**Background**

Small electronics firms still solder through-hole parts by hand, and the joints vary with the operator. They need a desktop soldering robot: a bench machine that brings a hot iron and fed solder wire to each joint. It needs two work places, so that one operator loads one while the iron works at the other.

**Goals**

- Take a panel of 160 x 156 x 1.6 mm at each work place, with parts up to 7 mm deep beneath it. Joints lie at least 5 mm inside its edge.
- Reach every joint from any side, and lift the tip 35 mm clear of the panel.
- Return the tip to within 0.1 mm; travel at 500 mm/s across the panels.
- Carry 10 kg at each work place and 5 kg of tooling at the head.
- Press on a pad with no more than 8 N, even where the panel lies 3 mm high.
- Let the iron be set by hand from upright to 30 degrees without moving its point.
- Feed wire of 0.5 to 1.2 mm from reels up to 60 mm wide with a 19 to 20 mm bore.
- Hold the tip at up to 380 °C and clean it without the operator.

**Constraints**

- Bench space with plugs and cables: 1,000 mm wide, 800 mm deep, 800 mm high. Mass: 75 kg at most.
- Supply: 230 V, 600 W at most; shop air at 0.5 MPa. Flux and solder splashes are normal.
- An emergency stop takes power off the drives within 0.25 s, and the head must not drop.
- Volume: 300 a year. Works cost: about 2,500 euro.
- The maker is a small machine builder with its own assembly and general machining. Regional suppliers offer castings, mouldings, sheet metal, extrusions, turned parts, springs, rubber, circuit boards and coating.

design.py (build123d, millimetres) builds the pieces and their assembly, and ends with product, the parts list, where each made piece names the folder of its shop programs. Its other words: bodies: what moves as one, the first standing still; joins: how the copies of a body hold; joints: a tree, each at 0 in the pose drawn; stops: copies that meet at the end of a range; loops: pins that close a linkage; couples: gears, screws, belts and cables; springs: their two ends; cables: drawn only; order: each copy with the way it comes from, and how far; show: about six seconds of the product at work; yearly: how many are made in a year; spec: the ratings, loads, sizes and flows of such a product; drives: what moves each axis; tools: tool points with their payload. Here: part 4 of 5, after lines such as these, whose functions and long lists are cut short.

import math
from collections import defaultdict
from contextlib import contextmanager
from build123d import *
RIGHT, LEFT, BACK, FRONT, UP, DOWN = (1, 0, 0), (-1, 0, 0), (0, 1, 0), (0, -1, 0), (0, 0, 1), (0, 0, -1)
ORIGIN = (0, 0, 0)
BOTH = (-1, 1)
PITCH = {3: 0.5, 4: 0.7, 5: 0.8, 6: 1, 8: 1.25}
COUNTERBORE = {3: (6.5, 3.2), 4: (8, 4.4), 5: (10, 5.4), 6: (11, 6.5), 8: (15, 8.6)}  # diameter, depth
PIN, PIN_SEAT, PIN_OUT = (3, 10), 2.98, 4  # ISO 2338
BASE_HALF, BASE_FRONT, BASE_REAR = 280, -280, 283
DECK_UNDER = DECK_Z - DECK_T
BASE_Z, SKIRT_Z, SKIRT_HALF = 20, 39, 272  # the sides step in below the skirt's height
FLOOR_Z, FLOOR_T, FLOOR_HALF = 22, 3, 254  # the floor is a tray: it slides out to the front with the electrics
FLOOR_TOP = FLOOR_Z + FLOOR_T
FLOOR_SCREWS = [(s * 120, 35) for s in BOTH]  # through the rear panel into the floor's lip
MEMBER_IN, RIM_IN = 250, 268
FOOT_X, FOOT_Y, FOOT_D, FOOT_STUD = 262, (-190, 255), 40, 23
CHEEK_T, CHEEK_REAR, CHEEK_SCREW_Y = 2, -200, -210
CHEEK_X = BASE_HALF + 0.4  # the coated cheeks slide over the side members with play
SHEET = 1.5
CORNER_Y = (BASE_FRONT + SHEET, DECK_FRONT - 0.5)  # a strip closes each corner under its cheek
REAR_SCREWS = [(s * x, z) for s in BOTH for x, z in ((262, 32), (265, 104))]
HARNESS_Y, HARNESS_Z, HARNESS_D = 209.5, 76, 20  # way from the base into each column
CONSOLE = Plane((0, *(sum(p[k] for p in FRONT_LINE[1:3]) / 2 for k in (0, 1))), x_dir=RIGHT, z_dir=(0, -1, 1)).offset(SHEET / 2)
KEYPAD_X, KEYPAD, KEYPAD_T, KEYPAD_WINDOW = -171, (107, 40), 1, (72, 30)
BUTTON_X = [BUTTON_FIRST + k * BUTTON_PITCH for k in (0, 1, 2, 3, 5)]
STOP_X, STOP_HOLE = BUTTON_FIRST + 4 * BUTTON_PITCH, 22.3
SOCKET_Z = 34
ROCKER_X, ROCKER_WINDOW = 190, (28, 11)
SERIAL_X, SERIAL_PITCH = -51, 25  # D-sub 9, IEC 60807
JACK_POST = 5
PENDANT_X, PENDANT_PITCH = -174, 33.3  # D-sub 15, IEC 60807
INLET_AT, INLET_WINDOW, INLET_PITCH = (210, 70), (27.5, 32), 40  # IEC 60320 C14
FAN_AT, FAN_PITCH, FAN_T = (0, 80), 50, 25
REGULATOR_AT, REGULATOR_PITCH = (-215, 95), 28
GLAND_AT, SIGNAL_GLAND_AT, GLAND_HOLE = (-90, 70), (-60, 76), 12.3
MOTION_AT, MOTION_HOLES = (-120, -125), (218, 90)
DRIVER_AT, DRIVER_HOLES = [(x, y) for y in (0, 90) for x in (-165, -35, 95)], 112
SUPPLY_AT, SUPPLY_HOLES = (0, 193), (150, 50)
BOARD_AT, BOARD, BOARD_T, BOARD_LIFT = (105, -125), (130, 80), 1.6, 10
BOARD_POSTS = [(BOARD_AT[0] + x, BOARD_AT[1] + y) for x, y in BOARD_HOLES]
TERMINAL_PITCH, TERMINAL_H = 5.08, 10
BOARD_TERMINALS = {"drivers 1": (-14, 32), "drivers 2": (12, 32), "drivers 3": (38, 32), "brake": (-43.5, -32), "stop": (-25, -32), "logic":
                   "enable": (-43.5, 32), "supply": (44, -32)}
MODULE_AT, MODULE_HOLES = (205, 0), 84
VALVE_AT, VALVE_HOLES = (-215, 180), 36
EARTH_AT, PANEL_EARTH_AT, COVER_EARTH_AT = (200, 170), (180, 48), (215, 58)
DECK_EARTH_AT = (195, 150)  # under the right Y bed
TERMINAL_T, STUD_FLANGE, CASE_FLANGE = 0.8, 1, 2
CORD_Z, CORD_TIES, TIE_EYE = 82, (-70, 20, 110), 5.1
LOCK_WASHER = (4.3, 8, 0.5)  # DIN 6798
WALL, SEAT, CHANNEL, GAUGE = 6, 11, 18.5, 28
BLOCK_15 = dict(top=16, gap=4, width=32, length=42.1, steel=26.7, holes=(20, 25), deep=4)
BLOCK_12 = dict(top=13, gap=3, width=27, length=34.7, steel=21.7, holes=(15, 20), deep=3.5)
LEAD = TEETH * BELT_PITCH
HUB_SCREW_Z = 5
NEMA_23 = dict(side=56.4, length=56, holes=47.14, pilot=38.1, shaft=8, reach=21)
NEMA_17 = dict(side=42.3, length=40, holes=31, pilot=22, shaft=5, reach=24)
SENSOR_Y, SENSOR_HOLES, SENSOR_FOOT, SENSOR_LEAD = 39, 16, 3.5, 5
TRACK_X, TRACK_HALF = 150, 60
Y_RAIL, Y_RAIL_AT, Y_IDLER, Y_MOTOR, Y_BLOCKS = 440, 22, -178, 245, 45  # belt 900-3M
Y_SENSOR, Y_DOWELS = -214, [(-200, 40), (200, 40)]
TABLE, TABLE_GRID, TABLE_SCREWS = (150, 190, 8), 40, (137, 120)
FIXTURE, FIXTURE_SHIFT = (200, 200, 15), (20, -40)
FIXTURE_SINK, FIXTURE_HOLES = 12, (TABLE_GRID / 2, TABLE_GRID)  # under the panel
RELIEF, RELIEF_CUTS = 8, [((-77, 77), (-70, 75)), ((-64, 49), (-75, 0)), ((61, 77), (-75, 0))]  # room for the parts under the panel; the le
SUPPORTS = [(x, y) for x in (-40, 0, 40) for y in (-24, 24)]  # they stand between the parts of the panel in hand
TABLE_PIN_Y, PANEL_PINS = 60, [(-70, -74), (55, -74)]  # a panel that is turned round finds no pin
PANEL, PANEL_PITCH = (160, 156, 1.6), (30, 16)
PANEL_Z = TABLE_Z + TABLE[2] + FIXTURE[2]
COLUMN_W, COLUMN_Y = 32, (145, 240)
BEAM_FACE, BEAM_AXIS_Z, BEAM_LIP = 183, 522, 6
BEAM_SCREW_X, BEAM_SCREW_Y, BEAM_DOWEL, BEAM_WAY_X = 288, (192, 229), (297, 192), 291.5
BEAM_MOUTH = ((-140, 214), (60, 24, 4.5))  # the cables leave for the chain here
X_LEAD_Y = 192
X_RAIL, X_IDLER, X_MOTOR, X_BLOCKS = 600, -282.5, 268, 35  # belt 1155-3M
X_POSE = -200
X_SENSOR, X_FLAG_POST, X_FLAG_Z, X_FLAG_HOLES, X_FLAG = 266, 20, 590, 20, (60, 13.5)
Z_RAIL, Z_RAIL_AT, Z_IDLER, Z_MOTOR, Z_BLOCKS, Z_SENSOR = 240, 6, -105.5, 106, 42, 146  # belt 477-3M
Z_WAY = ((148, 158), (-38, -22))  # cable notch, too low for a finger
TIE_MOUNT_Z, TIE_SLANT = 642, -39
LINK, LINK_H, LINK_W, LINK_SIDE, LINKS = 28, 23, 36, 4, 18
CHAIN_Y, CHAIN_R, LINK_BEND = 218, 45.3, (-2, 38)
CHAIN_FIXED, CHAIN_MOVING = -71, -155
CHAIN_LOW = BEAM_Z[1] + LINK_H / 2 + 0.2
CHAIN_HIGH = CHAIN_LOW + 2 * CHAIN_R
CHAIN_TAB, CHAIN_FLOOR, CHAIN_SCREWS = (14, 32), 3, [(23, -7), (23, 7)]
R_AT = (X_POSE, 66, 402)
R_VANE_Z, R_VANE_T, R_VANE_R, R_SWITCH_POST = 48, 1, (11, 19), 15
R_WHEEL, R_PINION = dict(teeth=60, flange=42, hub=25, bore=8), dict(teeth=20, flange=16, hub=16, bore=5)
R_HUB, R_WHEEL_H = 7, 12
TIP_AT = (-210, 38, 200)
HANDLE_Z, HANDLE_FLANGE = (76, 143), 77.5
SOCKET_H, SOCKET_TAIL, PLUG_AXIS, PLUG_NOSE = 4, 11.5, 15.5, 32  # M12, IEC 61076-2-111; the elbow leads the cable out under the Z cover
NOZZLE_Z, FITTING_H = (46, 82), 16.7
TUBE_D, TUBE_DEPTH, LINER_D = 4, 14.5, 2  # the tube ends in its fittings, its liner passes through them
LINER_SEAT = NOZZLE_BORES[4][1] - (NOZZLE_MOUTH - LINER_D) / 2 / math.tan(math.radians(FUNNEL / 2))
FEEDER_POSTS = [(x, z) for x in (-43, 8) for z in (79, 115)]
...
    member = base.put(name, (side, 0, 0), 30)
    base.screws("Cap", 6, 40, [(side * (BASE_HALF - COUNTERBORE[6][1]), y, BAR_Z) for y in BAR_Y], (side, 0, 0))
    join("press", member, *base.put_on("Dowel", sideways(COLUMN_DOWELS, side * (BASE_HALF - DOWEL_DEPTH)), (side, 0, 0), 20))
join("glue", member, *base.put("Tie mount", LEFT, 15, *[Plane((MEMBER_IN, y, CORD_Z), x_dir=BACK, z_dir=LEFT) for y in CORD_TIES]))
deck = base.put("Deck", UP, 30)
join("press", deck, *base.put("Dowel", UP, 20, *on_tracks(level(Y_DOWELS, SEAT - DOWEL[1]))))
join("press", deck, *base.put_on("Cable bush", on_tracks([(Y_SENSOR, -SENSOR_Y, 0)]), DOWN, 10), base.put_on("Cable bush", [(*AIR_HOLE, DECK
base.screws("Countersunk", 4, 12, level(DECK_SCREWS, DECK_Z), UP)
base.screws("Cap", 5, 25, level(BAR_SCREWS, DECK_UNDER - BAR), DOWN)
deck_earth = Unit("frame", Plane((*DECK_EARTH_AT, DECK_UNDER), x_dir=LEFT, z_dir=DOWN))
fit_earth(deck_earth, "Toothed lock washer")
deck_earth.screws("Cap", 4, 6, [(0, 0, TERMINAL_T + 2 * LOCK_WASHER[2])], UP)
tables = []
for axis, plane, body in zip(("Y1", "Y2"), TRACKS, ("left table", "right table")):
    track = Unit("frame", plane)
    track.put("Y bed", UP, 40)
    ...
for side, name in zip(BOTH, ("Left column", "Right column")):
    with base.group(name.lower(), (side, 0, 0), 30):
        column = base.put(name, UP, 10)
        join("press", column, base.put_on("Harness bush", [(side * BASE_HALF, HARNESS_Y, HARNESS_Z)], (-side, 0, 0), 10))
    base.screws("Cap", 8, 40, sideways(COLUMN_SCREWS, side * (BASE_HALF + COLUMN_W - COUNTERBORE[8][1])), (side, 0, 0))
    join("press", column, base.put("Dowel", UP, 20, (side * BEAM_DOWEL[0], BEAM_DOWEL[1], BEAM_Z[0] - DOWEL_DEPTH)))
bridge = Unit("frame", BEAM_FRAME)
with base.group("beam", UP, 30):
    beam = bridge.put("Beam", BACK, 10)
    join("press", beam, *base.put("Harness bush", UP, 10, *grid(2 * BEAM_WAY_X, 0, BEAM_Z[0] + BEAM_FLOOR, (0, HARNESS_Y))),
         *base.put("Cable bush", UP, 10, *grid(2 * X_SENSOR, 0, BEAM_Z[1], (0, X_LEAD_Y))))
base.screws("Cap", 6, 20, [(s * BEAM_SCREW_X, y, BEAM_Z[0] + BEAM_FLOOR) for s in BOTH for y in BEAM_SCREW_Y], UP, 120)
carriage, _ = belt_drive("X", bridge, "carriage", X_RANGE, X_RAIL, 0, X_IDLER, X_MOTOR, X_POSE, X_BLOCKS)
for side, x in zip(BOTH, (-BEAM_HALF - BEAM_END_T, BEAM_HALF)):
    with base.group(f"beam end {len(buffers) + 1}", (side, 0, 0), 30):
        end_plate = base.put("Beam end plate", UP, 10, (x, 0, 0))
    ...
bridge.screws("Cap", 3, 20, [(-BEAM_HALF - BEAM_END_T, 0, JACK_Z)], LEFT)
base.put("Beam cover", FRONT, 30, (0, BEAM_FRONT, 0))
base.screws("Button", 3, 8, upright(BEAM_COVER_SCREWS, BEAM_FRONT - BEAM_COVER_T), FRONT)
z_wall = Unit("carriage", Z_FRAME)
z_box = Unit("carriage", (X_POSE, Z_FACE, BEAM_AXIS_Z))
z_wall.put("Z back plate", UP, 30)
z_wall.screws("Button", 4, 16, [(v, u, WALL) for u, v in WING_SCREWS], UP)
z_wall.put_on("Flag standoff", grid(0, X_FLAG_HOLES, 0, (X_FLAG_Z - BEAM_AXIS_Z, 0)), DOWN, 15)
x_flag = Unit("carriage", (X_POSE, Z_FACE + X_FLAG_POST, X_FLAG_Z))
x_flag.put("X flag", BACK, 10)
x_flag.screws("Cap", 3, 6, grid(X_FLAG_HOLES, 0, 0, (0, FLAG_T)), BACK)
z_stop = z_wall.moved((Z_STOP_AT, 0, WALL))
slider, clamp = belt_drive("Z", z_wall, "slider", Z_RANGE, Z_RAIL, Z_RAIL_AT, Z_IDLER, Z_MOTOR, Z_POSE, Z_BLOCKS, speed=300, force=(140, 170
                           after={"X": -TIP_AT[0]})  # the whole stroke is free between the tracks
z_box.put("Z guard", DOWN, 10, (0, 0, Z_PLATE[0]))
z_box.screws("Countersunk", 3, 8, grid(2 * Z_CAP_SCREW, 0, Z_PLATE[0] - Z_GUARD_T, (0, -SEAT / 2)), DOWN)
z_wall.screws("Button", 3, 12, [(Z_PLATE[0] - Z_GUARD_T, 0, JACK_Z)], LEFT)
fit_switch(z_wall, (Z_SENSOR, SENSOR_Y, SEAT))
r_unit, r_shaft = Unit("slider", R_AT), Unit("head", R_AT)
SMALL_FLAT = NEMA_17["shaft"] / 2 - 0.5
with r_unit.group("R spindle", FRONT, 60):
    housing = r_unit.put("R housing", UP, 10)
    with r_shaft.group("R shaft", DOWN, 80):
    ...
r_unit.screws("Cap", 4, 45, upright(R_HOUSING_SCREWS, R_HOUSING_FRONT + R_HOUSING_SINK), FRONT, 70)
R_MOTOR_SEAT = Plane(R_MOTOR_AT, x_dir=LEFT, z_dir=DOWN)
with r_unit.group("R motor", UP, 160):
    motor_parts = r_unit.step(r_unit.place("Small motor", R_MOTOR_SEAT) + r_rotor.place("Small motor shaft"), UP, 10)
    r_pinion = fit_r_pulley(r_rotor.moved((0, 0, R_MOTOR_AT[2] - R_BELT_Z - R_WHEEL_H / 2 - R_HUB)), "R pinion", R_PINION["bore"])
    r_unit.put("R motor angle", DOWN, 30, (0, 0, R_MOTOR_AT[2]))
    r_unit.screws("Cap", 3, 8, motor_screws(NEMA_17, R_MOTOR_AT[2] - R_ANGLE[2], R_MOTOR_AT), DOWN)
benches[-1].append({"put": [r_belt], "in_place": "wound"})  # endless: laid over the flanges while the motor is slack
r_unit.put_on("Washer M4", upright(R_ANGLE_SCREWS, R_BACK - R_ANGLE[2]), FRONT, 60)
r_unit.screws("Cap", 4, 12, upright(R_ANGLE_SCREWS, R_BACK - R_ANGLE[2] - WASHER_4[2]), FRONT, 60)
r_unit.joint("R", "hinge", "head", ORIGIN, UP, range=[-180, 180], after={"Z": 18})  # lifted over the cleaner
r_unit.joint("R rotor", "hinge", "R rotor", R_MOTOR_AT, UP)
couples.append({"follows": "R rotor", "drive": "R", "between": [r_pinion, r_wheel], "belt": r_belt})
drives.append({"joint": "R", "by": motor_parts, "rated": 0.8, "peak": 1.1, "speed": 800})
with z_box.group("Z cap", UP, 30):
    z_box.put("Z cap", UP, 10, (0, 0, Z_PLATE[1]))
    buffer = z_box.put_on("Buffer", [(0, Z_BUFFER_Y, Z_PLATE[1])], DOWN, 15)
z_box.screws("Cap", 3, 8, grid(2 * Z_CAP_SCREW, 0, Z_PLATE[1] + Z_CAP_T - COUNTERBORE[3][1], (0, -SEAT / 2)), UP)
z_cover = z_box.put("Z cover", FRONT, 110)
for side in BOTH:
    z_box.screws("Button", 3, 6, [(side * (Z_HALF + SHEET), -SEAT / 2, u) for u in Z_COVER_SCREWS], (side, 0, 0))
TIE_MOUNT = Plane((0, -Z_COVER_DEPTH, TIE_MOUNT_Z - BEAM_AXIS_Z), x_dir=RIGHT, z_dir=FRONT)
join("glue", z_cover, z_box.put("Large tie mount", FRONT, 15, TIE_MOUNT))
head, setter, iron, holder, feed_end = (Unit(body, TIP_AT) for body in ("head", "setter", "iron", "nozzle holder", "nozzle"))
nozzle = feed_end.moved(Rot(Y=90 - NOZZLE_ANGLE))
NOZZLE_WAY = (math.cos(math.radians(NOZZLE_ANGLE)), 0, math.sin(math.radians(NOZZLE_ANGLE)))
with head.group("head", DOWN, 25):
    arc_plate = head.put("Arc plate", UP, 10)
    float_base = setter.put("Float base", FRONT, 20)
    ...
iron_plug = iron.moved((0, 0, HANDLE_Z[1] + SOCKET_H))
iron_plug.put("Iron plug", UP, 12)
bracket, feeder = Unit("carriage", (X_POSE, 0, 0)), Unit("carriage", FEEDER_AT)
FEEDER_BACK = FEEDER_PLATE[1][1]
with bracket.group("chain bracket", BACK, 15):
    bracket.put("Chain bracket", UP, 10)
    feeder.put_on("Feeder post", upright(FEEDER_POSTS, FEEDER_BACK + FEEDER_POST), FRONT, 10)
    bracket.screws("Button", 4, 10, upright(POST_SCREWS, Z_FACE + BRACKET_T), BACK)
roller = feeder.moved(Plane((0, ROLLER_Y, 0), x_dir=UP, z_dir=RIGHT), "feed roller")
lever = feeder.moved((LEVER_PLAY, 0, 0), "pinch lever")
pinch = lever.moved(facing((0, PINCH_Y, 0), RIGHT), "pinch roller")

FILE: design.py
with feeder.group("feeder", FRONT, 30):
    feeder.put("Feeder plate", UP, 10)
    feeder_body = feeder.put("Feeder body", FRONT, 20)
    feeder.screws("Cap", 4, 16, upright(BODY_SCREWS, FEEDER_BACK), BACK)
    motor_parts = feeder.step(roller.moved(body="carriage").place("Small motor", (0, 0, -BODY_T)) + roller.place("Small motor shaft", (0, 0, -BODY_T)), LEFT, 30)
    feeder.screws("Cap", 3, 8, sideways(FEED_MOTOR_SCREWS, -COUNTERBORE[3][1]), RIGHT)
    feeder.put_on("Wire sensor", upright([WIRE_EYE], 0), FRONT, 20)
    feeder.put_on("Sensor nut", upright([WIRE_EYE], 0), FRONT, 30)
    feeder.put_on("Sensor nut", upright([WIRE_EYE], FEEDER_BACK), BACK, 15)
    drive_roller = roller.put("Drive roller", UP, 25)
    roller.screws("Set", 3, 4, [(0, SMALL_FLAT + 4, ROLLER_SCREW)], BACK)
    with lever.group("pinch lever", RIGHT, 25):
        pinch_roller = pinch.put("Pinch roller", UP, 10)
        seat = (0, 0, PINCH_BEARING_X)
        outer, _ = fit_bearing("Pinch bearing", pinch.moved(seat), pinch.moved(seat, "pinch lever"), UP)
        join("press", pinch_roller, outer)
        pinch_lever = lever.put("Pinch lever", LEFT, 15)
        lever.screws("Cap", 3, 10, [(PINCH_BEARING_X + PINCH_BEARING[2], PINCH_Y, 0)], RIGHT, locked=True)
    x, z = LEVER_SPRING_AT
    tail = LEVER_TAIL[0][1]
    spring, = feeder.place("Lever spring", facing((x, tail, z), BACK))
    benches[-1].insert(-1, {"put": [spring], "from": list(FRONT), "travel": 30})
    springs.append({"copy": spring, "from": ["pinch lever", feeder.point((x, tail, z))], "to": ["carriage", feeder.point((x, tail + LEVER_SPRING, z))]})
    feeder.put_on("Shoulder screw", [(0, PINCH_Y, PIVOT_Z)], RIGHT, 25)
    feeder.put("Inlet guide", UP, 55, (WIRE_X, WIRE_Y, 0))
    feeder.put("Outlet guide", DOWN, 30, (WIRE_X, WIRE_Y, 0))
    feeder.put_on("Tube fitting", [(WIRE_X, WIRE_Y, OUTLET_Z)], DOWN, 15)
    feeder.screws("Set", 3, 5, sideways(GUIDE_SCREWS, WIRE_X + INLET_GUIDE[1][0] / 2 + 5), RIGHT)
    with feeder.group("feeder tray", DOWN, 50):
        tray = feeder.put("Feeder tray", UP, 10)
        join("press", tray, *feeder.put_on("Hardened clinch nut", upright(TRAY_SCREWS, -THIN), FRONT, 10))
    feeder.screws("Cap", 3, 10, upright(TRAY_SCREWS, FEEDER_BACK), BACK)
    feeder.put_on("Cover standoff", upright(COVER_SCREWS[2:], 0), FRONT, 15)
    with feeder.group("feeder cover", FRONT, 60):
        feeder_cover = feeder.put("Feeder cover", UP, 10)
        feeder.put_on("Cover knob", upright([COVER_KNOB], -BODY_DEPTH - THIN), FRONT, 10)
        feeder.put_on("Nut M3", upright([COVER_KNOB], -BODY_DEPTH), BACK, 10)
    feeder.screws("Button", 3, 6, upright(COVER_SCREWS, -BODY_DEPTH - THIN), FRONT)
    join("snap", feeder_cover, feeder.put("Grommet", UP, 10, (*COVER_WAY, COVER_LINE[2][1] + THIN / 2)))
    feeder.put_on("Spool spindle", upright([SPINDLE_AT], 0), FRONT, 10)
    feeder.screws("Cap", 5, 16, upright([SPINDLE_AT], FEEDER_BACK), BACK)
    keeper = feeder.moved(Plane((SPINDLE_AT[0], -KEEPER_Z, SPINDLE_AT[1]), x_dir=RIGHT, z_dir=FRONT))
    with keeper.group("spool keeper", UP, 20):
        join("glue", keeper.put("Spool keeper", UP, 10), keeper.put("Felt washer", DOWN, 10, (0, 0, -FELT_T)))
    keeper.put_on("Thumb screw", [(SPINDLE[3][0] / 2 + THUMB_SCREW, 0, KEEPER_L / 2)], RIGHT, 15)
feeder.screws("Button", 4, 12, upright(FEEDER_POSTS, 0), FRONT)
feeder.joint("feed", "hinge", "feed roller", (0, ROLLER_Y, 0), RIGHT)
feeder.joint("pinch lever", "hinge", "pinch lever", (LEVER_T / 2, PINCH_Y, PIVOT_Z), LEFT, range=[0, LEVER_OPEN])
lever.joint("pinch roller", "hinge", "pinch roller", (WIRE_X, PINCH_Y, 0), RIGHT)
stop("pinch lever", (0, LEVER_OPEN), (pinch_roller, drive_roller), (pinch_lever, feeder_body))
couples.append({"follows": "pinch roller", "drive": "feed", "between": [pinch_roller, drive_roller], "friction": True})  # once threaded, through the wire
drives.append({"joint": "feed", "by": motor_parts, "rated": 0.3, "peak": 0.42, "speed": 360})


# Drag chain


def halve(too_far, low, high):
    for _ in range(22):
        middle = (low + high) / 2
        low, high = (low, middle) if too_far(middle) else (middle, high)
    return middle

def chain_pins(travel):
    """The chain's pins as (x, z), with the carriage moved by travel."""

    def pins(bend):
        def along(s):
            angle = min(max(s - bend, 0) / CHAIN_R, math.pi)
            run = min(s, bend) - max(s - bend - math.pi * CHAIN_R, 0)
            return (CHAIN_FIXED + run + CHAIN_R * math.sin(angle), CHAIN_LOW + CHAIN_R * (1 - math.cos(angle)))

        found = [0]
        for _ in range(LINKS):
            found.append(halve(lambda s: math.dist(along(s), along(found[-1])) > LINK, found[-1] + LINK, found[-1] + 1.1 * LINK))
        return [along(s) for s in found]

    return pins(halve(lambda bend: pins(bend)[-1][0] > CHAIN_MOVING + travel, 0, LINKS * LINK - math.pi * CHAIN_R))


def chain_bends(travel):
    pins = chain_pins(travel)
    slopes = [0] + [math.degrees(math.atan2(b[1] - a[1], b[0] - a[0])) for a, b in zip(pins, pins[1:])]
    return [b - a for a, b in zip(slopes, slopes[1:])]


def chain_pose(travel):
    """The values of the chain's hinges; the two free ones close the loop."""
    return {f"link {k + 1}": round(now - drawn, 3) for k, (now, drawn) in enumerate(zip(chain_bends(travel), BENDS)) if k + 1 not in FREE_LINKS}


BENDS, FREE_LINKS = chain_bends(0), (9, 12)
next(joint for joint in joints if joint["name"] == "Z")["after"].update(chain_pose(-TIP_AT[0]))
for unit, name, x, z in ((base, "Fixed chain end", CHAIN_FIXED, CHAIN_LOW), (Unit("carriage"), "Moving chain end", CHAIN_MOVING, CHAIN_HIGH)):
    end = unit.moved((x, CHAIN_Y, z))
    end.put(name, UP, 30)
    end.screws("Button", 3, 6, [(-u, v, CHAIN_FLOOR - LINK_H / 2 - 0.2) for u, v in CHAIN_SCREWS], UP, 30)
links = []
for k, (x, z) in enumerate(chain_pins(0)[:-1]):
    link = Unit(f"link {k + 1}", Pos(x, CHAIN_Y, z) * Rot(Y=-sum(BENDS[:k + 1])))
    benches[-1].append({"put": link.place("Chain link"), "in_place": "opened"})
    limits = [round(limit - BENDS[k], 1) for limit in LINK_BEND] if links else [0, LINK_BEND[1]]
    link.moved(body=links[-1].body if links else "frame").joint(link.body, "hinge", link.body, ORIGIN, FRONT, limp=True, range=limits)
    links.append(link)

# Tip cleaner and temperature controller
cleaner = Unit("frame", CLEANER_AT)
with cleaner.group("cleaner", UP, 30):
    cleaner_body = cleaner.put("Cleaner body", UP, 10)
    join("press", cleaner_body, *cleaner.put_on("Clinch nut", upright(JET_SCREWS + CLEANER_FRONT_SCREWS, SHEET), BACK, 10),
         *cleaner.put_on("Clinch nut", upright(CLEANER_REAR_SCREWS, CLEANER[1] - SHEET), FRONT, 10))
    join("weld", cleaner_body, cleaner.put("Cleaner back wall", LEFT, 10, (-CLEANER[0] / 2, 0, 0)),
         cleaner.put("Cleaner mouth wall", RIGHT, 10, (CLEANER[0] / 2 - SHEET, 0, 0)))
    cleaner.screws("Button", 3, 6, upright(CLEANER_FRONT_SCREWS, 0), FRONT)
    cleaner.screws("Button", 3, 6, upright(CLEANER_REAR_SCREWS, CLEANER[1]), BACK)
    with cleaner.group("jet", FRONT, 40):
        cleaner.put("Jet block", UP, 10)
        cleaner.put_on("Air jet", [(0, 0, JET_Z)], BACK, 10)
        cleaner.put("Throttle", UP, 10, (0, JET_VALVE_Y, JET_BLOCK[2][1]))
    cleaner.screws("Cap", 3, 20, upright(JET_SCREWS, JET_BLOCK[1][0]), FRONT)
cleaner.screws("Button", 4, 8, level(CLEANER_SCREWS, SHEET), UP, 110)
HANGER_X = -BASE_HALF - COLUMN_W - HANGER_T
base.put("Controller hanger", LEFT, 10, (HANGER_X, 0, 0))
base.screws("Countersunk", 4, 12, sideways(HANGER_SCREWS, HANGER_X), LEFT)
controller = Unit("frame", CONTROLLER_AT)
face = controller.moved(Plane.XZ)
controller.step(controller.place("Controller") + face.place("Controller display", (*CONTROLLER_DISPLAY, 0)) + face.place("Controller key", *level(CONTROLLER_KEYS, 0))
                + face.place("Controller switch", (*CONTROLLER_SWITCH, 0))
                + controller.place("Controller foot", *[facing(p, DOWN) for p in grid(*CONTROLLER_FEET, 0, (0, CONTROLLER[1] / 2))]), LEFT, 20)
base.screws("Button", 4, 10, sideways(CONTROLLER_SCREWS, HANGER_X + HANGER_T), RIGHT)

# Floor with the electrics
floor = Unit("frame", (0, 0, FLOOR_TOP))
with base.group("floor", FRONT, 520):
    base.put("Floor", UP, 10)
    floor.put("Power supply", UP, 10, (*SUPPLY_AT, 0))
    floor.screws("Cap", 4, 6, grid(*SUPPLY_HOLES, -FLOOR_T, SUPPLY_AT), DOWN)
    floor.put("Stepper driver", UP, 10, *level(DRIVER_AT, 0))
    floor.screws("Cap", 4, 6, [p for at in DRIVER_AT for p in grid(DRIVER_HOLES, 0, CASE_FLANGE, at)], UP, 50)
    floor.put("Motion board", UP, 10, (*MOTION_AT, 0))
    floor.put("Feeder module", UP, 10, Pos(*MODULE_AT) * Rot(Z=90))
    floor.put("Air valve", UP, 10, Pos(*VALVE_AT) * Rot(Z=90))
    floor.screws("Cap", 3, 6, grid(*MOTION_HOLES, CASE_FLANGE, MOTION_AT) + grid(0, MODULE_HOLES, CASE_FLANGE, MODULE_AT)
                 + grid(0, VALVE_HOLES, CASE_FLANGE, VALVE_AT), UP, 50)
    floor.put_on("Board standoff", level(BOARD_POSTS, 0), UP, 10)
    floor.put("Stop board", UP, 10, (*BOARD_AT, BOARD_LIFT))
    floor.screws("Cap", 3, 6, level(BOARD_POSTS, BOARD_LIFT + BOARD_T), UP)
    floor_earth = floor.moved(Pos(*EARTH_AT) * Rot(Z=180))
    fit_earth(floor_earth, "Toothed lock washer")
    floor_earth.screws("Cap", 4, 6, [(0, 0, TERMINAL_T + 2 * LOCK_WASHER[2])], UP)
base.put("Foot", DOWN, 30, *level(FEET, BASE_Z))

# Front cover with the controls
console, apron = Unit("frame", CONSOLE), Unit("frame", Plane((0, BASE_FRONT, SOCKET_Z), x_dir=RIGHT, z_dir=FRONT))
with base.group("front cover", FRONT, 90):
    front_cover = base.put("Front cover", UP, 10)
    join("weld", front_cover, *base.put("Cheek", BACK, 20, (-CHEEK_X - CHEEK_T, 0, 0), (CHEEK_X, 0, 0)))
    join("weld", front_cover, *base.put("Corner strip", BACK, 20, *[Pos(0, sum(CORNER_Y) / 2) * Rot(Z=turn) for turn in (180, 0)]))
    stud_seat = Unit("frame", Plane((COVER_EARTH_AT[0], BASE_FRONT + SHEET, COVER_EARTH_AT[1]), x_dir=DOWN, z_dir=BACK))
    join("weld", front_cover, stud_seat.put("Weld stud", UP, 10))
    cover_earth = stud_seat.moved(Pos(0, 0, STUD_FLANGE) * Rot(Z=180))
    fit_earth(cover_earth, "Nut M4")
    keypad = console.moved((KEYPAD_X, 0, 0))
    film = keypad.moved((0, 0, KEYPAD_T))
    keypad_parts = (keypad.place("Keypad") + film.place("Keypad display", (*KEYPAD_DISPLAY, 0)) + film.place("Jog key", *level(JOG_KEYS, 0))
                    + film.place("Function key", *level(FUNCTION_KEYS + MODE_KEYS, 0)))
    join("glue", front_cover, keypad.step(keypad_parts, UP, 20)[0])
    console.put("Push button", UP, 45, *[(x, 0, 0) for x in BUTTON_X])
    console.put_on("Button nut", [(x, 0, -SHEET) for x in BUTTON_X], DOWN, 40)
    mushroom = console.moved((STOP_X, 0, 0))
    mushroom.put("Stop guard ring", UP, 10)
    mushroom.step(mushroom.place("Stop button body") + mushroom.place("Stop button head"), UP, 50)
    mushroom.put_on("Stop button nut", [(0, 0, -SHEET)], DOWN, 45)
    rocker = apron.moved((ROCKER_X, 0, 0))
    join("snap", front_cover, rocker.step(rocker.place("Mains switch") + rocker.place("Mains rocker"), UP, 35)[0])
    for name, x, pitch in (("Serial socket", SERIAL_X, SERIAL_PITCH), ("Pendant socket", PENDANT_X, PENDANT_PITCH)):
        apron.put(name, DOWN, 15, (x, 0, 0))
        apron.put_on("Jack post", grid(pitch, 0, 0, (x, 0)), UP, 10)
for side in BOTH:
    base.screws("Button", 4, 10, sideways(CHEEK_SCREWS, side * (CHEEK_X + CHEEK_T)), (side, 0, 0))
apron.put("Pendant plug", UP, 15, (PENDANT_X, 0, 0))
apron.screws("Cap", 3, 8, grid(PENDANT_PITCH, 0, JACK_POST + 5, (PENDANT_X, 0)), UP, 40)


# Rear panel


def on_rear(at):
    return Unit("frame", Plane((at[0], BASE_REAR + SHEET, at[1]), x_dir=LEFT, z_dir=BACK))


with base.group("rear panel", BACK, 60):
    base.put("Rear panel", UP, 10)
    inlet, fan, regulator = on_rear(INLET_AT), on_rear(FAN_AT), on_rear(REGULATOR_AT)
    inlet.put("Mains inlet", UP, 50)
    inlet.screws("Button", 3, 8, grid(INLET_PITCH, 0, 3), UP)
    inlet.put_on("Nut M3", grid(INLET_PITCH, 0, -SHEET), DOWN, 50)
    fan.put_on("Fan", [(0, 0, -SHEET)], DOWN, 10)
    fan.screws("Button", 4, 30, grid(FAN_PITCH, FAN_PITCH), UP)
    fan.put_on("Nut M4", grid(FAN_PITCH, FAN_PITCH, -SHEET - FAN_T), DOWN, 10)
    regulator.put("Air regulator", UP, 20)
    regulator.screws("Button", 4, 10, grid(REGULATOR_PITCH, 0, -SHEET), DOWN)
    for at in (GLAND_AT, SIGNAL_GLAND_AT):
        on_rear(at).put("Cable gland", UP, 15)
        on_rear(at).put_on("Gland nut", [(0, 0, -SHEET)], DOWN, 10)
    on_rear(PANEL_EARTH_AT).screws("Button", 4, 8, [ORIGIN], UP)
    rear_earth = on_rear(PANEL_EARTH_AT).moved(Plane((0, 0, -SHEET), x_dir=FRONT, z_dir=DOWN))
    fit_earth(rear_earth, "Nut M4")
base.screws("Button", 4, 10, upright(REAR_SCREWS + FLOOR_SCREWS, BASE_REAR + SHEET), BACK)

# Fixtures, screwed inward of their tables, and the work
for table, shift, holes in zip(tables, FIXTURE_SHIFT, FIXTURE_HOLES[::-1]):
    seat = table.moved((shift, 0, TABLE[2]))
    with seat.group(f"{table.body} fixture", UP, 10):
        fixture = seat.put("Fixture", UP, 10)
        join("press", fixture, *seat.put("Locating pin", UP, 15, *level(PANEL_PINS, FIXTURE[2] + 1 - PIN[1])))
        seat.put_on("Panel support", level(SUPPORTS, FIXTURE[2] - PANEL[2] - RELIEF), UP, 15)
    seat.screws("Button", 4, 10, grid(2 * holes, 2 * TABLE_GRID, FIXTURE[2] - FIXTURE_SINK), UP, 25)
    join("rests", fixture, seat.put("Circuit board panel", UP, 10, (0, 0, FIXTURE[2] - PANEL[2])))


# Cables


def run(d, *corners, body="frame"):
    """Stations of a cable that goes straight from corner to corner and rounds each to three diameters."""
    points = [Vector(p) for p in corners]
    ways = [(b - a).normalized() for a, b in zip(points, points[1:])]
    stations = [(points[0], ways[0])]
    for point, before, after in zip(points[1:], ways, ways[1:]):
        back = 3.1 * d * math.tan(math.radians(before.get_angle(after)) / 2)
        stations += [(point - before * back, before), (point + after * back, after)]
    return [[body, numbers(p), numbers(w)] for p, w in stations + [(points[-1], ways[-1])]]


def hanging(body, first, *points):
    """Stations of a cable that hangs in a smooth curve; the first and last point only give its way."""
    points = [Vector(p) for p in (first, *points)]
    return [[body, numbers(p), numbers((b - a).normalized())] for a, p, b in zip(points, points[1:], points[2:])]


def cable(d, *stretches, finish="black rubber"):
    return {"d": d, "finish": finish, "through": [station for stretch in stretches for station in stretch]}


def over(point, z):
    return (*point[:2], z)


def hop(d, start, end, z):
    return cable(d, run(d, start, over(start, z), over(end, z), end))


def driver_terminal(k, x):
    return (DRIVER_AT[k][0] + x, DRIVER_AT[k][1] + 5 - DRIVER[1] / 2, FLOOR_TOP + DRIVER[2] / 2)


def motion_terminal(k):
    return (MOTION_AT[0] - 98 + 7.5 * k, MOTION_AT[1] + 5 - MOTION_BOARD[1] / 2, FLOOR_TOP + MOTION_BOARD[2] / 2)


def board_terminal(name, pin=0):
    x, y = BOARD_TERMINALS[name]
    return (BOARD_AT[0] + x + pin * TERMINAL_PITCH, BOARD_AT[1] + y, FLOOR_TOP + BOARD_LIFT + BOARD_T + TERMINAL_H)


def module_terminal(y):
    return (MODULE_AT[0] + MODULE[1] / 2 - 5, MODULE_AT[1] + y, FLOOR_TOP + MODULE[2] / 2)


def supply_terminal(y):
    return (SUPPLY_AT[0] + SUPPLY[0] / 2 - 8, SUPPLY_AT[1] + y, FLOOR_TOP + 14)


def from_console(d, x, depth, terminal):
    start = console.point((x, 0, -depth))
    knee = (x, start[1] + start[2] - CONSOLE_WIRE_Z, CONSOLE_WIRE_Z)
    return cable(d, run(d, start, knee, over(terminal, CONSOLE_WIRE_Z), terminal))


def service_fold(terminal, z):
    """Corners from a terminal at the floor's front: the lead folds back and forth, so that the floor draws out with it plugged in."""
    x, beside = terminal[0], terminal[0] - math.copysign(FOLD_W, terminal[0])
    return [terminal, over(terminal, z), (x, FOLD_Y, z), (beside, FOLD_Y, z), (beside, LOOP_Y, z)]


def up_column(side, terminal, k):
    """Corners from a terminal in the base to the foot of the beam, at place k of five round the bundle, or in its middle.
    A driver's lead loops to the front, so that the floor draws out with it plugged in."""
    across, along = (0, 0) if k is None else polar(BUNDLE_R, 72 * k)
    y, z, x = HARNESS_Y + along, HARNESS_Z + across, side * (BEAM_WAY_X - across)
    loop = [terminal, over(terminal, z), (terminal[0], LOOP_Y, z)] if terminal[1] > MOTION_AT[1] else service_fold(terminal, z)
    return [*loop, (side * 225, LOOP_Y, z), (side * 225, y, z), (x + side * 10, y, z), (x + side * 10, y, 300), (x, y, 400)]


def through_chain(y):
    return [[link.body, link.point((LINK / 2, y, 0)), link.way(RIGHT)] for link in links]


def to_carriage(d, terminal, k, y):
    """Up the left column, along the beam and through the chain, at y from the chain's middle."""
    corners = up_column(-1, terminal, k)
    riser = (BEAM_MOUTH[0][0], CHAIN_Y + y)
    return run(d, *corners, over(corners[-1], 505), over(riser, 505), over(riser, CHAIN_LOW), (CHAIN_FIXED, CHAIN_Y + y, CHAIN_LOW)) + through_chain(y)


def chain_mouth(y, x=CHAIN_MOVING):
    return (x, CHAIN_Y + y, CHAIN_HIGH)


def earth_lead(seat, *corners):
    """From the inlet's earth pin to the ring terminal on seat."""
    barrel = [seat.point((0, y, LOCK_WASHER[2] + 2.2)) for y in (42, 17)]
    return cable(3, run(3, over(INLET_PINS, 60), *corners, *barrel), finish="#9bb52a plastic")


def into_z_cover(d, y, x):
    """From the chain through the back plate's notch."""
    return [chain_mouth(y), chain_mouth(y, -228), (-228, 170, WAY_Z), (x, 170, WAY_Z), (x, 120, WAY_Z)]


def slack_coil(radius, top, drop):
    """The turn of cable that takes up the Z travel."""
    return hanging("carriage", *[(X_POSE + radius * math.cos(k * math.pi / 2), 72 - radius * math.sin(k * math.pi / 2), top - k * drop / 4) for k in range(-1, 6)])


CONSOLE_WIRE_Z, LOOP_Y, BUNDLE_R, WAY_Z = 63, -205, 4.4, BEAM_AXIS_Z + sum(Z_WAY[0]) / 2
FOLD_W, FOLD_Y = 25, 0
INLET_PINS = (INLET_AT[0], BASE_REAR + SHEET - 42, INLET_AT[1])
ROCKER_PINS = [(ROCKER_X + 9 * s, BASE_FRONT + 27, SOCKET_Z) for s in BOTH]
Z_DRIVER, R_DRIVER, X_DRIVER, Y1_DRIVER, FEED_DRIVER, Y2_DRIVER = range(6)
NOZZLE_END = nozzle.point((0, 0, NOZZLE_Z[1] + FITTING_H))
OUTLET = feeder.point((WIRE_X, WIRE_Y, OUTLET_Z - FITTING_H))
THROTTLE_IN = cleaner.point((0, JET_VALVE_Y - 20, JET_BLOCK[2][1] + 6.5))
CONTROLLER_REAR = {name: (CONTROLLER_AT[0], CONTROLLER_FRONT + CONTROLLER[1] + CONTROLLER_PLUG_L, z) for name, z in CONTROLLER_PLUGS.items()}
SMALL_PLUG = (NEMA_17["side"] / 2 + SMALL_SOCKET[2], 0, SMALL_SOCKET[1] / 2 - NEMA_17["length"])
R_PLUG, FEED_PLUG = r_unit.moved(R_MOTOR_SEAT).point(SMALL_PLUG), roller.moved((0, 0, -BODY_T)).point(SMALL_PLUG)
PLUG_IN, PLUG_BACK = NEMA_23["side"] / 2 - MOTOR_SOCKET[2], NEMA_23["length"] - 2 - MOTOR_SOCKET[1] / 2
EYE_END = feeder.point((WIRE_EYE[0], WIRE_EYE_Y[1], WIRE_EYE[1]))
VALVE_TOP, R_SWITCH_Z = FLOOR_TOP + VALVE[2], R_AT[2] + R_VANE_Z + 4
FEEDER_WAY = feeder.point((*COVER_WAY, 0))
TIE = z_box.moved(Location(TIE_MOUNT) * Rot(Z=TIE_SLANT))


def feed_tube(d, start, end):
    """A tube for the solder wire, from a height in the feeder to one in the nozzle."""
    inward = numbers(-Vector(NOZZLE_WAY))
    return cable(d, [["carriage", feeder.point((WIRE_X, WIRE_Y, start)), DOWN], ["carriage", OUTLET, DOWN]], hanging("carriage", OUTLET, (-1, -13, 402), (18, -104, 379)),
                 hanging("slider", (-1, -13, 402), (18, -104, 379), (-18, -118, 321), (-93, -15, 268)),
                 [["nozzle", NOZZLE_END, inward], ["nozzle", nozzle.point((0, 0, end)), inward]], finish="white plastic")


cables = [
    # mains and earth
    cable(5, run(5, INLET_PINS, (INLET_AT[0], 200, 70), (MEMBER_IN - TIE_EYE, 150, CORD_Z), (MEMBER_IN - TIE_EYE, -190, CORD_Z),
                 (213, -190, CORD_Z), (213, FOLD_Y, CORD_Z), (181, FOLD_Y, CORD_Z), (181, -140, CORD_Z), (ROCKER_PINS[1][0], -200, SOCKET_Z), ROCKER_PINS[1])),
    cable(5, run(5, ROCKER_PINS[0], (181, -205, SOCKET_Z), (181, -170, 70), (181, 130, 70), over(supply_terminal(-40), 70), supply_terminal(-40))),
    cable(6, run(6, supply_terminal(-25), over(supply_terminal(-25), GLAND_AT[1]), (supply_terminal(-25)[0], 30, GLAND_AT[1]), (GLAND_AT[0], 30, GLAND_AT[1]),
                 (GLAND_AT[0], 335, GLAND_AT[1]), (-300, 335, GLAND_AT[1]), (-300, 250, 190), (-300, 250, 330), (-330, 310, CONTROLLER_PLUGS["mains"]),
                 (CONTROLLER_AT[0], 310, CONTROLLER_PLUGS["mains"]), CONTROLLER_REAR["mains"])),
    earth_lead(floor_earth, (INLET_AT[0], 228, 60), (228, 200, 60), (228, -30, 60), (EARTH_AT[0], -30, 60), (EARTH_AT[0], 80, 60)),
    earth_lead(rear_earth, (INLET_AT[0] + 12, 228, 50), (INLET_AT[0] + 22, 250, PANEL_EARTH_AT[1])),
    earth_lead(deck_earth, (DECK_EARTH_AT[0], 225, 60)),
    earth_lead(cover_earth, (INLET_AT[0], 222, 60), (244, 190, COVER_EARTH_AT[1]), (244, LOOP_Y, COVER_EARTH_AT[1]),
               (234, LOOP_Y, 75), (234, FOLD_Y, 75), (214, FOLD_Y, 68), (214, -170, 68), (244, -232, COVER_EARTH_AT[1])),
    # 24 V
    hop(5, supply_terminal(30), board_terminal("supply"), 82),
    cable(3, run(3, (25, BASE_REAR - FAN_T, 70), (25, LOOP_Y, 70), *service_fold(board_terminal("logic"), 70)[::-1])),
    hop(3, board_terminal("logic"), motion_terminal(24), 70),
    *[hop(4, board_terminal(f"drivers {k % 3 + 1}", 2 * (k // 3) - 1), driver_terminal(k, 38), 72) for k in range(6)],
    from_console(3, STOP_X + 4, 40, board_terminal("stop")),
    hop(3, board_terminal("enable"), motion_terminal(25), 74),
    # signals
    from_console(3, STOP_X - 4, 40, motion_terminal(23)),
    *[from_console(3, x, 37, motion_terminal(18 + k)) for k, x in enumerate(BUTTON_X)],
    from_console(4, KEYPAD_X, 10, motion_terminal(5)),
    *[cable(3, run(3, (x, BASE_FRONT + 12, SOCKET_Z), (x, -235, SOCKET_Z), (x, -212, 58), over(motion_terminal(k), 58), motion_terminal(k)))
      for x, k in ((PENDANT_X, 4), (SERIAL_X, 17))],
    *[hop(3, module_terminal(20) if k == FEED_DRIVER else motion_terminal(8 + k), driver_terminal(k, -38), 70) for k in range(6)],
    hop(3, motion_terminal(16), module_terminal(0), 74),
    hop(3, module_terminal(-20), driver_terminal(FEED_DRIVER, 24), 74),  # the wire sensor's cores go on in the feed motor's cable
    cable(3, run(3, *service_fold(motion_terminal(26), SIGNAL_GLAND_AT[1]), (SIGNAL_GLAND_AT[0], LOOP_Y, SIGNAL_GLAND_AT[1]), (SIGNAL_GLAND_AT[0], 345, SIGNAL_GLAND_AT[1]),
                 (-306, 345, SIGNAL_GLAND_AT[1]), (-306, 256, 190), (-306, 256, 320), (-312, 305, CONTROLLER_PLUGS["signal"]),
                 (CONTROLLER_AT[0], 305, CONTROLLER_PLUGS["signal"]), CONTROLLER_REAR["signal"])),
    hop(3, motion_terminal(0), (VALVE_AT[0] + VALVE[1] / 2 - 5, VALVE_AT[1], FLOOR_TOP + VALVE[2] / 2), 70),
    # Y motors and switches
    *[cable(5, run(5, (s * TRACK_X, Y_MOTOR - PLUG_IN, DECK_UNDER - PLUG_BACK), (s * TRACK_X, 180, DECK_UNDER - PLUG_BACK), (end[0] + s * 35, 130, 73), (end[0] + s * 35, LOOP_Y, 73),
                   (end[0], LOOP_Y, 73), over(end, 73), end)) for s, end in zip(BOTH, (driver_terminal(Y1_DRIVER, 20), driver_terminal(Y2_DRIVER, 20)))],
    *[cable(3, run(3, *service_fold(motion_terminal(k), 80), over(start, 80), start)) for start, k in zip(on_tracks([(Y_SENSOR, -SENSOR_Y, SEAT)]), (6, 15))],
    # X motor and switches
    cable(5, run(5, *up_column(1, driver_terminal(X_DRIVER, 20), None), (BEAM_WAY_X, HARNESS_Y, 489), (215, 213, 489), (215, BEAM_FACE + PLUG_BACK, BEAM_AXIS_Z),
                 (X_MOTOR - PLUG_IN, BEAM_FACE + PLUG_BACK, BEAM_AXIS_Z))),
    cable(3, run(3, *up_column(1, motion_terminal(14), 3), (BEAM_WAY_X + 2.6, 206, 489), (225, 206, 489), (225, 206, 561), (X_SENSOR, X_LEAD_Y, 561), (X_SENSOR, X_LEAD_Y, 583),
                 (X_SENSOR, X_SENSOR_Y + 5, 583))),
    cable(3, run(3, *up_column(-1, motion_terminal(1), 3), (-BEAM_WAY_X - 2.6, 206, 520), (-X_SENSOR, X_LEAD_Y, 555), (-X_SENSOR, X_LEAD_Y, 583), (-X_SENSOR, X_SENSOR_Y + 5, 583))),
    # through the chain: Z motor with its brake, R motor, feed motor, switches of Z and R
    cable(5, to_carriage(5, driver_terminal(Z_DRIVER, 20), 2, -7.4),
          run(5, chain_mouth(-7.4), chain_mouth(-7.4, X_POSE), over(chain_mouth(-7.4, X_POSE), BEAM_AXIS_Z + Z_MOTOR + PLUG_IN), body="carriage")),
    hop(3, board_terminal("brake", -0.5), driver_terminal(Z_DRIVER, 24), 74),  # these two cores go on in the Z motor's cable
    hop(3, board_terminal("brake", 1), motion_terminal(7), 74),
    cable(4, to_carriage(4, driver_terminal(R_DRIVER, 20), 1, -2.6), run(4, *into_z_cover(4, -2.6, -173), body="carriage"), slack_coil(23, 650, 60),
          run(4, (R_PLUG[0] - 16, R_PLUG[1], R_PLUG[2] + 20), (R_PLUG[0] - 16, *R_PLUG[1:]), R_PLUG, body="slider")),
    cable(4, to_carriage(4, driver_terminal(FEED_DRIVER, 20), 0, 1.8),
          run(4, chain_mouth(1.8), chain_mouth(1.8, -215), (-215, 180, 682), (FEEDER_WAY[0], 160, 682), over(FEEDER_WAY, 682), over(FEEDER_WAY, 582),
              FEED_PLUG, body="carriage")),
    cable(3, run(3, (FEEDER_WAY[0] + 3, 125, 682), (-100, 125, 682), (-100, 125, 580), (EYE_END[0], 128, 570), (EYE_END[0], 128, EYE_END[2]), EYE_END, body="carriage")),
    cable(3, to_carriage(3, motion_terminal(2), 4, 5.8), run(3, *into_z_cover(3, 5.8, -167), body="carriage"), slack_coil(23, 642, 60),
          run(3, (-240, 84, 535), (-240, 84, R_SWITCH_Z), (X_POSE - 3.5, 84, R_SWITCH_Z), body="slider")),
    cable(3, to_carriage(3, motion_terminal(3), None, -11.6),
          run(3, chain_mouth(-11.6), chain_mouth(-11.6, X_POSE - SENSOR_Y), z_wall.point((Z_SENSOR, SENSOR_Y, -20)), z_wall.point((Z_SENSOR, SENSOR_Y, SEAT)), body="carriage")),
    # the iron's lead, from the controller through the chain and round the Z cover; 500 mm hang free below the tie, for the Z stroke and half a turn each way
    cable(5, run(5, CONTROLLER_REAR["iron"], (CONTROLLER_AT[0], 305, 545), (-215, 305, 545), (-160, CHAIN_Y + 10.6, CHAIN_LOW), (CHAIN_FIXED, CHAIN_Y + 10.6, CHAIN_LOW)),
          through_chain(10.6), [["carriage", chain_mouth(10.6, -190), LEFT]],
          hanging("carriage", (-200, 240, 677), (-248, 195, 676), (-263, 120, 666), (-263, 58, 661), (-250, 10, 660)),
          [["carriage", [-240, 33, 659], [1, 0, -0.15]], ["carriage", TIE.point((0, 0, TIE_EYE)), TIE.way(RIGHT)]],
          hanging("carriage", TIE.point(ORIGIN), (-151, 5, 605), (-117, -45, 576), (-99, -95, 541), (-111, -120, 518)),
          hanging("slider", (-99, -95, 541), (-111, -120, 518), (-145, -115, 499), (-174, -90, 471), (-188, -62, 434), (-201, -38, 388), (-210, -20, 360)),
          [["iron", iron_plug.point((0, -PLUG_NOSE, PLUG_AXIS)), BACK]]),
    # PTFE tube 4 x 2.5 for the solder wire; 520 mm hang free, for the Z stroke and half a turn each way with the nozzle swung and the iron tilted
    feed_tube(TUBE_D, OUTLET_Z - FITTING_H + TUBE_DEPTH, NOZZLE_Z[1] + FITTING_H - TUBE_DEPTH),
    # its PTFE liner is changed with the wire: bores of 0.8, 1, 1.2 and 1.5 for wires of 0.5, 0.8, 1 and 1.2, with a coned mouth.
    # It butts in the outlet guide and in the nozzle's funnel, cut so long that it lies against the outside of the tube's bends
    feed_tube(LINER_D, OUTLET_BORES[0][2], LINER_SEAT),
    # air: regulator, valve, jet
    cable(4, run(4, (REGULATOR_AT[0], BASE_REAR + SHEET - 14, REGULATOR_AT[1]), (VALVE_AT[0], 235, REGULATOR_AT[1]), (-160, 160, 87), (-160, FOLD_Y, 87),
                 (-187, FOLD_Y, 87), (-187, VALVE_AT[1] + 8, 87), (VALVE_AT[0], VALVE_AT[1] + 8, 87), (VALVE_AT[0], VALVE_AT[1] + 8, VALVE_TOP)), finish="#2c5fb4 plastic"),
    cable(4, run(4, (VALVE_AT[0], VALVE_AT[1] - 8, VALVE_TOP), (VALVE_AT[0], VALVE_AT[1] - 8, 87), (AIR_HOLE[0], 60, 87), over(AIR_HOLE, 87), over(AIR_HOLE, 140),
                 (THROTTLE_IN[0], AIR_HOLE[1], 180), (THROTTLE_IN[0], AIR_HOLE[1], THROTTLE_IN[2]), THROTTLE_IN), finish="#2c5fb4 plastic"),
]



CHAIN_STEP = 7
TOUCH, PRESS, CLEAR = PANEL_Z - TIP_AT[2], 1, -8


def traverse(start, end, seconds, others):
    """X runs from start to end, the chain rolls with it, and other joints go from their first value to their second."""
    count = (end - start) // CHAIN_STEP
    moves = []
    for k in range(1, count + 1):
        x = start + k * CHAIN_STEP
        moves.append({"move": {"X": x, **chain_pose(x), **{name: round(a + (b - a) * k / count, 1) for name, (a, b) in others.items()}}, "seconds": seconds / count, "steady": True})
    return moves

def solder(count):
    """The tip lands, the float gives while the pad heats, 6 mm of wire are fed, and the tip lifts."""
    return [{"move": {"Z": TOUCH}, "seconds": 0.2}, {"move": {"Z": TOUCH - PRESS, "float": PRESS}, "seconds": 0.2}, {"move": {"feed": 42 * count}, "seconds": 0.3},
            {"move": {"Z": TOUCH, "float": 0}, "seconds": 0.1}, {"move": {"Z": CLEAR}, "seconds": 0.15}]


show = [*traverse(0, 49, 0.8, {"Y1": (0, 113)}), *solder(1), {"move": {"Y1": 177}, "seconds": 0.4}, *solder(2),
        *traverse(49, 252, 1.8, {"Y1": (177, 0), "Y2": (0, 162), "R": (0, 45)}), *solder(3), {"move": {"Z": 10, "R": 0}, "seconds": 0.5}]


# Pieces


def thread(male, d, start, end, pitch=None):
    return {"male": male, "d": d, "pitch": pitch or PITCH[d], "from": list(start), "to": list(end)}


def stud(d, start, end, pitch=None):
    return [thread(True, d, (0, 0, start), (0, 0, end), pitch)]


def tapped(d, points, depth, pitch=None):
    """Threads that go down from points, or up for a negative depth."""
    return [thread(False, d, p, over(p, p[2] - depth), pitch) for p in points]


def made(material, finish, *names):
    return {name: {"folder": name.lower().replace(" ", "_"), "material": material, "finish": finish} for name in names}


def bought(what, material, finish, grams, **more):
    return {"bought": what, "material": material, "finish": finish, "grams": grams, **more}


ALUMINIUM, STEEL, STAINLESS = "aluminium 6061-T6", "steel DC01", "stainless steel 304"
WHITE, BLACK, SILVER = "#e4e8e6 paint", "#1b1c1f paint", "#a9a8a6 paint"
GUIDE_15, GUIDE_12 = "miniature profile rail size 15 with its blocks", "miniature profile rail size 12 with its block"
AXIS_MOTOR = "stepper motor NEMA 23 x 56, 1.2 N m, 2.8 A, with keyed plug"
Z_MOTOR_UNIT = "stepper motor NEMA 23 x 76, 1.9 N m, 2.8 A, with spring-applied brake 2 N m, 24 V, and keyed plug"
SMALL_MOTOR = "stepper motor NEMA 17 x 40, 0.42 N m, 1.5 A, with keyed plug"
IDLER = "idler pulley HTD 3M, 18 teeth, on two shielded ball bearings"
CHAIN = "drag chain 18 x 28, R45, with strain relief at both ends"
HEATER = "induction soldering heater 36 V, 150 W, with thermocouple"
HEAT_CONTROLLER = "soldering temperature controller and power supply, 230 V to 36 V, 150 W, fused, with over-temperature cut-out and ready and alarm contacts"
KEYPAD_UNIT, STOP_UNIT = "membrane keypad with display", "emergency stop button 22 mm, 2 NC, 24 V 3 A"
ROCKER_UNIT = "lit rocker switch 32 x 15, 1-pole, 250 V 10 A"

pieces = {
    **made("aluminium 6063-T6", "aluminium", "Left member", "Right member", "Y bed", "Y saddle", "Left column", "Right column", "Beam", "R motor angle"),
    **made(ALUMINIUM, "aluminium", "Cross bar", "Belt clamp", "Y end plate", "Table", "Beam end plate", "X saddle", "Z back plate", "Z slider", "Z cap", "Z stop",
           "R housing", "Shaft clamp", "Arc plate", "Float base", "Float cap", "Float plate", "Iron clamp", "Iron handle", "Nozzle collar", "Nozzle link",
           "Feeder plate", "Feeder body", "Pinch lever", "Spool spindle", "Spool keeper", "Jet block"),
    **made("aluminium 5052-H32", "#b9bbbd paint", "Y cover", "Beam cover"),
    **made("aluminium 5052-H32", "#9b999b paint", "Z cover"),
    **made("mild steel S235", SILVER, "Deck"),
    **made(STEEL, WHITE, "Front cover", "Cheek", "Corner strip", "Rear panel"),
    **made(STEEL, BLACK, "Cleaner body", "Cleaner back wall", "Cleaner mouth wall"),
    **made("mild steel S235", "zinc steel", "Floor", "Controller hanger", "Chain bracket", "Idler nut", "Jack anchor"),
    **made(STEEL, "zinc steel", "Home flag", "X flag", "R vane", "Z guard", "Belt jaw"),
    **made(STAINLESS, "stainless steel", "Feeder cover", "Feeder tray"),
    **made("stainless steel 303", "stainless steel", "R shaft", "R spacer", "R sleeve", "Tip sleeve", "Nozzle rod", "Swivel post"),
    **made("steel C45", "blackened steel", "Drive roller", "Pinch roller"),
    **made("brass C360", "brass", "Wire nozzle", "Air jet"),
    **made("brass C360", "nickel", "Inlet guide", "Outlet guide"),
    **made("spring steel", "steel", "Float spring", "Lever spring"),
    **made("phenolic laminate", "#c4641f plastic", "Fixture"),
    **made("FR4", "green plastic", "Stop board"),
    **made("rubber NBR", "black rubber", "Buffer pad"),
    **{name: {"bought": size} for name, size in screw_sizes.items()},
    **{f"Nut M{m}": {"bought": f"ISO4032 M{m}"} for m in (3, 4)},
    **{f"{name} bearing {ring} ring": {"bought": f"BEARING {size}"} for name, size in (("R", 6901), ("Pinch", 623)) for ring in ("inner", "outer")},
    "Thin nut M12, thread lock": {"bought": "ISO4035 M12x1"},
    "Washer M4": {"bought": "ISO7089 M4"},
    "Dowel": {"bought": "ISO2338 4x16"},
    "Locating pin": {"bought": "ISO2338 3x10"},
    "Wave washer": bought("wave spring washer for a 24 mm bearing, 2.8 free, 30 N at 1.5", "spring steel", "steel", 0.3, flexible=True),
    "Clinch nut": {"bought": "CLINCH M3"},
    "Hardened clinch nut": {"bought": "CLINCH M3", "material": "stainless steel 420", "finish": "stainless steel"},  # the kind for stainless sheet
    "Large washer": bought("large washer 5.3 x 15 x 1", STEEL, "zinc steel", 1.2),
    "Shoulder screw": bought("shoulder screw 5 x 6, M4, with thread lock", "alloy steel 42CrMo4", "blackened steel", 3, threads=stud(4, 0, -7)),
    "Feeder post": bought("hexagon spacer M4 x 35", "brass C360", "nickel", 9, threads=tapped(4, [ORIGIN], -FEEDER_POST)),
    **{name: bought(f"hexagon standoff M3 x {length}, male and female", "brass C360", "nickel", round(0.19 * length - 0.2, 1),
                    threads=stud(3, 0, -male) + tapped(3, [(0, 0, length)], min(8, length - 0.5))) for name, (length, male) in STANDOFFS.items()},
    **{f"{axis} rail": bought(GUIDE_15, "bearing steel 100Cr6", "steel", length) for axis, length in zip("XYZ", (X_RAIL, Y_RAIL, Z_RAIL))},
    "Guide block": bought(GUIDE_15, "bearing steel 100Cr6", "steel", 59, threads=tapped(3, grid(*BLOCK_15["holes"], BLOCK_15["top"]), BLOCK_15["deep"])),
    "Float rail": bought(GUIDE_12, "bearing steel 100Cr6", "steel", 29),
    "Float block": bought(GUIDE_12, "bearing steel 100Cr6", "steel", 34, threads=tapped(3, grid(*BLOCK_12["holes"], BLOCK_12["top"]), BLOCK_12["deep"])),
    "Axis motor": bought(AXIS_MOTOR, STEEL, BLACK, 680),
    "Axis motor shaft": bought(AXIS_MOTOR, "steel C45", "steel", 12),
    "Z motor": bought(Z_MOTOR_UNIT, STEEL, BLACK, 1450),
    "Z motor shaft": bought(Z_MOTOR_UNIT, "steel C45", "steel", 12),
    "Small motor": bought(SMALL_MOTOR, STEEL, BLACK, 275, threads=tapped(3, motor_screws(NEMA_17, 0), 4.5)),
    "Small motor shaft": bought(SMALL_MOTOR, "steel C45", "steel", 5),
    "Pulley": bought("timing pulley HTD 3M, 18 teeth, bore 8", ALUMINIUM, "aluminium", 10,
                     threads=[thread(False, 3, (8 * x, 8 * y, HUB_SCREW_Z), (3.5 * x, 3.5 * y, HUB_SCREW_Z)) for x, y, _ in (BACK, RIGHT)]),
    "Idler wheel": bought(IDLER, ALUMINIUM, "aluminium", 6),
    "Idler core": bought(IDLER, "bearing steel 100Cr6", "steel", 8),
    **{f"{axis} belt": bought(f"timing belt HTD 3M, 3 mm pitch, 15 wide, {2 * centres + LEAD:g} long", "rubber", "black rubber", round(centres / 14), flexible=True)
       for axis, centres in BELT_CENTRES.items()},
    **{name: bought(f"timing pulley 2GT, {wheel['teeth']} teeth, bore {wheel['bore']}", ALUMINIUM, "aluminium", grams,
                    threads=[thread(False, 3, *[(r * x, r * y, R_HUB / 2) for r in (wheel["hub"] / 2, wheel["bore"] / 2 - 0.5)]) for x, y, _ in (BACK, RIGHT)])
       for name, wheel, grams in (("R pulley", R_WHEEL, 43), ("R pinion", R_PINION, 6))},
    "R belt": bought("timing belt 2GT, 2 mm pitch, 9 wide, 146 long", "rubber", "black rubber", 2, flexible=True),
    "Home switch": bought("slotted optical home switch 24 V, NPN, with keyed plug", "PC", "black plastic", 2),
    "Wire sensor": bought("diffuse light sensor M5 x 0.5, 24 V, NPN, range 10 mm, with keyed plug", STAINLESS, "stainless steel", 4,
                          threads=stud(5, -WIRE_EYE_Y[1], -WIRE_EYE_Y[0], 0.5)),
    "Sensor nut": bought("sensor nut M5 x 0.5", "brass C360", "nickel", 0.5, threads=tapped(5, [ORIGIN], -EYE_NUT[1], 0.5)),
    "Buffer": bought("rubber buffer 8 x 12 with M3 stud", "rubber", "black rubber", 1, threads=stud(3, 0, -5)),
    "Foot": bought("rubber foot 40 x 20 with stud M8 x 23, 75 kg", "rubber", "black rubber", 48, threads=stud(8, 0, FOOT_STUD)),
    **{name: bought(CHAIN, "PA6-GF30", "black plastic", 9) for name in ("Chain link", "Fixed chain end", "Moving chain end")},
    "Heater": bought(HEATER, STAINLESS, "stainless steel", 3),
    "Heater stem": bought(HEATER, STAINLESS, "#a58a55 paint", 28, threads=stud(10, 44, 52, 1) + stud(10, HANDLE_Z[0], HANDLE_Z[0] + 10, 1)),
    "Soldering tip": bought("robot soldering tip 1.6 for this heater: copper in 0.3 mm of iron, chromed shank, tinned point", "copper", "chrome", 5),
    "Iron socket": bought("panel socket M12, L-coded, 5 poles, 63 V 16 A, thread M16 x 1.5", "brass C360", "nickel", 14,
                          threads=stud(16, 0, -8, 1.5) + tapped(12, [(0, 0, SOCKET_H)], 9, 1)),
    "Iron plug": bought("elbow plug M12, L-coded, 5 poles, 63 V 16 A, with strain relief", "zinc", "nickel", 22, threads=stud(12, 0, -7, 1)),
    "Needle": bought("solder wire needle 1.4 with a coned mouth, M3", STAINLESS, "stainless steel", 1, threads=stud(3, NOZZLE_Z[0], NOZZLE_Z[0] + 5)),
    "Tube fitting": bought("push-in fitting M5, 4 mm tube, straight", "brass C360", "nickel", 7.7, threads=stud(5, 0, -4)),
    "Cover knob": bought("knob 10, M3 stud", "PA6", "black plastic", 1, threads=stud(3, 0, -4)),
    "Thumb screw": bought("knurled thumb screw DIN 653 M3 x 8", STAINLESS, "stainless steel", 2.5, threads=stud(3, 0, -THUMB_SCREW)),
    "Felt washer": bought("self-adhesive felt washer 18 x 28 x 3", "felt", "grey plastic", 0.4),
    "Tie mount": bought("self-adhesive cable tie mount 20 x 20 with its tie", "PA6", "white plastic", 1),
    "Large tie mount": bought("self-adhesive cable tie mount 25 x 25 with its tie", "PA6", "white plastic", 1.6),
    "Throttle": bought("one-way flow valve, M5, for 4 mm tube", "brass C360", "nickel", 12, threads=stud(5, 0, -4)),
    "Controller": bought(HEAT_CONTROLLER, STEEL, "#26272b paint", 2400,
                         threads=[thread(False, 4, p, (p[0] - 8, *p[1:])) for p in CONTROLLER_HOLES]),
    "Controller display": bought(HEAT_CONTROLLER, "acrylic", "#8a7c94 plastic", 2),
    "Controller key": bought(HEAT_CONTROLLER, "ABS", "#19a050 plastic", 0.2),
    "Controller switch": bought(HEAT_CONTROLLER, "ABS", "black plastic", 1),
    "Controller foot": bought(HEAT_CONTROLLER, "rubber", "black rubber", 1.5),
    "Power supply": bought("enclosed power supply 230 V to 24 V, 14.6 A, 350 W", ALUMINIUM, "aluminium", 760, threads=tapped(4, grid(*SUPPLY_HOLES), -4)),
    "Stepper driver": bought("stepper driver 24 V, 4.2 A peak, with plug-in terminals", ALUMINIUM, BLACK, 280),
    "Motion board": bought("five-axis motion controller 24 V, 6 W, with plug-in terminals", STEEL, BLACK, 800),
    "Feeder module": bought("wire feed and I/O module 24 V, 2 W, with plug-in terminals", "ABS", "grey plastic", 90),
    "Air valve": bought("solenoid air valve 2/2, 24 V, 3 W", ALUMINIUM, "aluminium", 95),
    "Earth terminal": bought("ring terminal M4", "copper", "tin", 1.3),
    "Weld stud": bought("weld stud M4 x 10, ISO 13918 PT", "mild steel S235", "copper", 0.9, threads=stud(4, 2, 10)),
    "Toothed lock washer": bought("toothed lock washer DIN 6798, 4.3", "spring steel", "zinc steel", 0.14),
    "Fan": bought("fan 60 x 25, 24 V, 2 W", "PBT-GF30", "black plastic", 50),
    "Mains inlet": bought("mains inlet IEC C14 with filter and 6.3 A fuse, 250 V", "PA6", "black plastic", 50),
    "Air regulator": bought("air filter regulator, 0.5 MPa", ALUMINIUM, "aluminium", 190, threads=tapped(4, grid(REGULATOR_PITCH, 0), -9)),
    "Cable gland": bought("cable gland M12 with strain relief, for 3 to 6.5 mm", "PA6", "black plastic", 4, threads=stud(12, 0, -8, 1.5)),
    "Gland nut": bought("lock nut M12 x 1.5", "PA6", "black plastic", 0.7, threads=tapped(12, [ORIGIN], -5, 1.5)),
    "Cable bush": bought("rubber cable bush with collar for an 8 mm hole, bore 5", "rubber", "black rubber", 0.4),
    "Harness bush": bought("rubber cable bush with collar for a 16 mm hole, bore 14", "rubber", "black rubber", 0.6),
    "Grommet": bought("rubber grommet for an 8 mm hole, 8 x 5, 1 mm panel", "rubber", "black rubber", 0.3, flexible=True),
    "Keypad": bought(KEYPAD_UNIT, "PC", "#8f9aa8 plastic", 30),
    "Keypad display": bought(KEYPAD_UNIT, "PC", "#3a3c40 plastic", 0.2),
    "Jog key": bought(KEYPAD_UNIT, "PC", "#3d9bd6 plastic", 0.1),
    "Function key": bought(KEYPAD_UNIT, "PC", "#d0682c plastic", 0.1),
    "Push button": bought("push button 19 mm, 24 V 3 A", STAINLESS, "stainless steel", 24, threads=stud(19, 0, -16, 1)),
    "Button nut": bought("panel nut M19 x 1", "brass C360", "nickel", 3.4, threads=tapped(19, [ORIGIN], -3, 1)),
    "Stop button body": bought(STOP_UNIT, "PA6", "black plastic", 25, threads=stud(22, STOP_RING_T, -13, 1.5)),
    "Stop button head": bought(STOP_UNIT, "PA6", "#d41e28 plastic", 10),
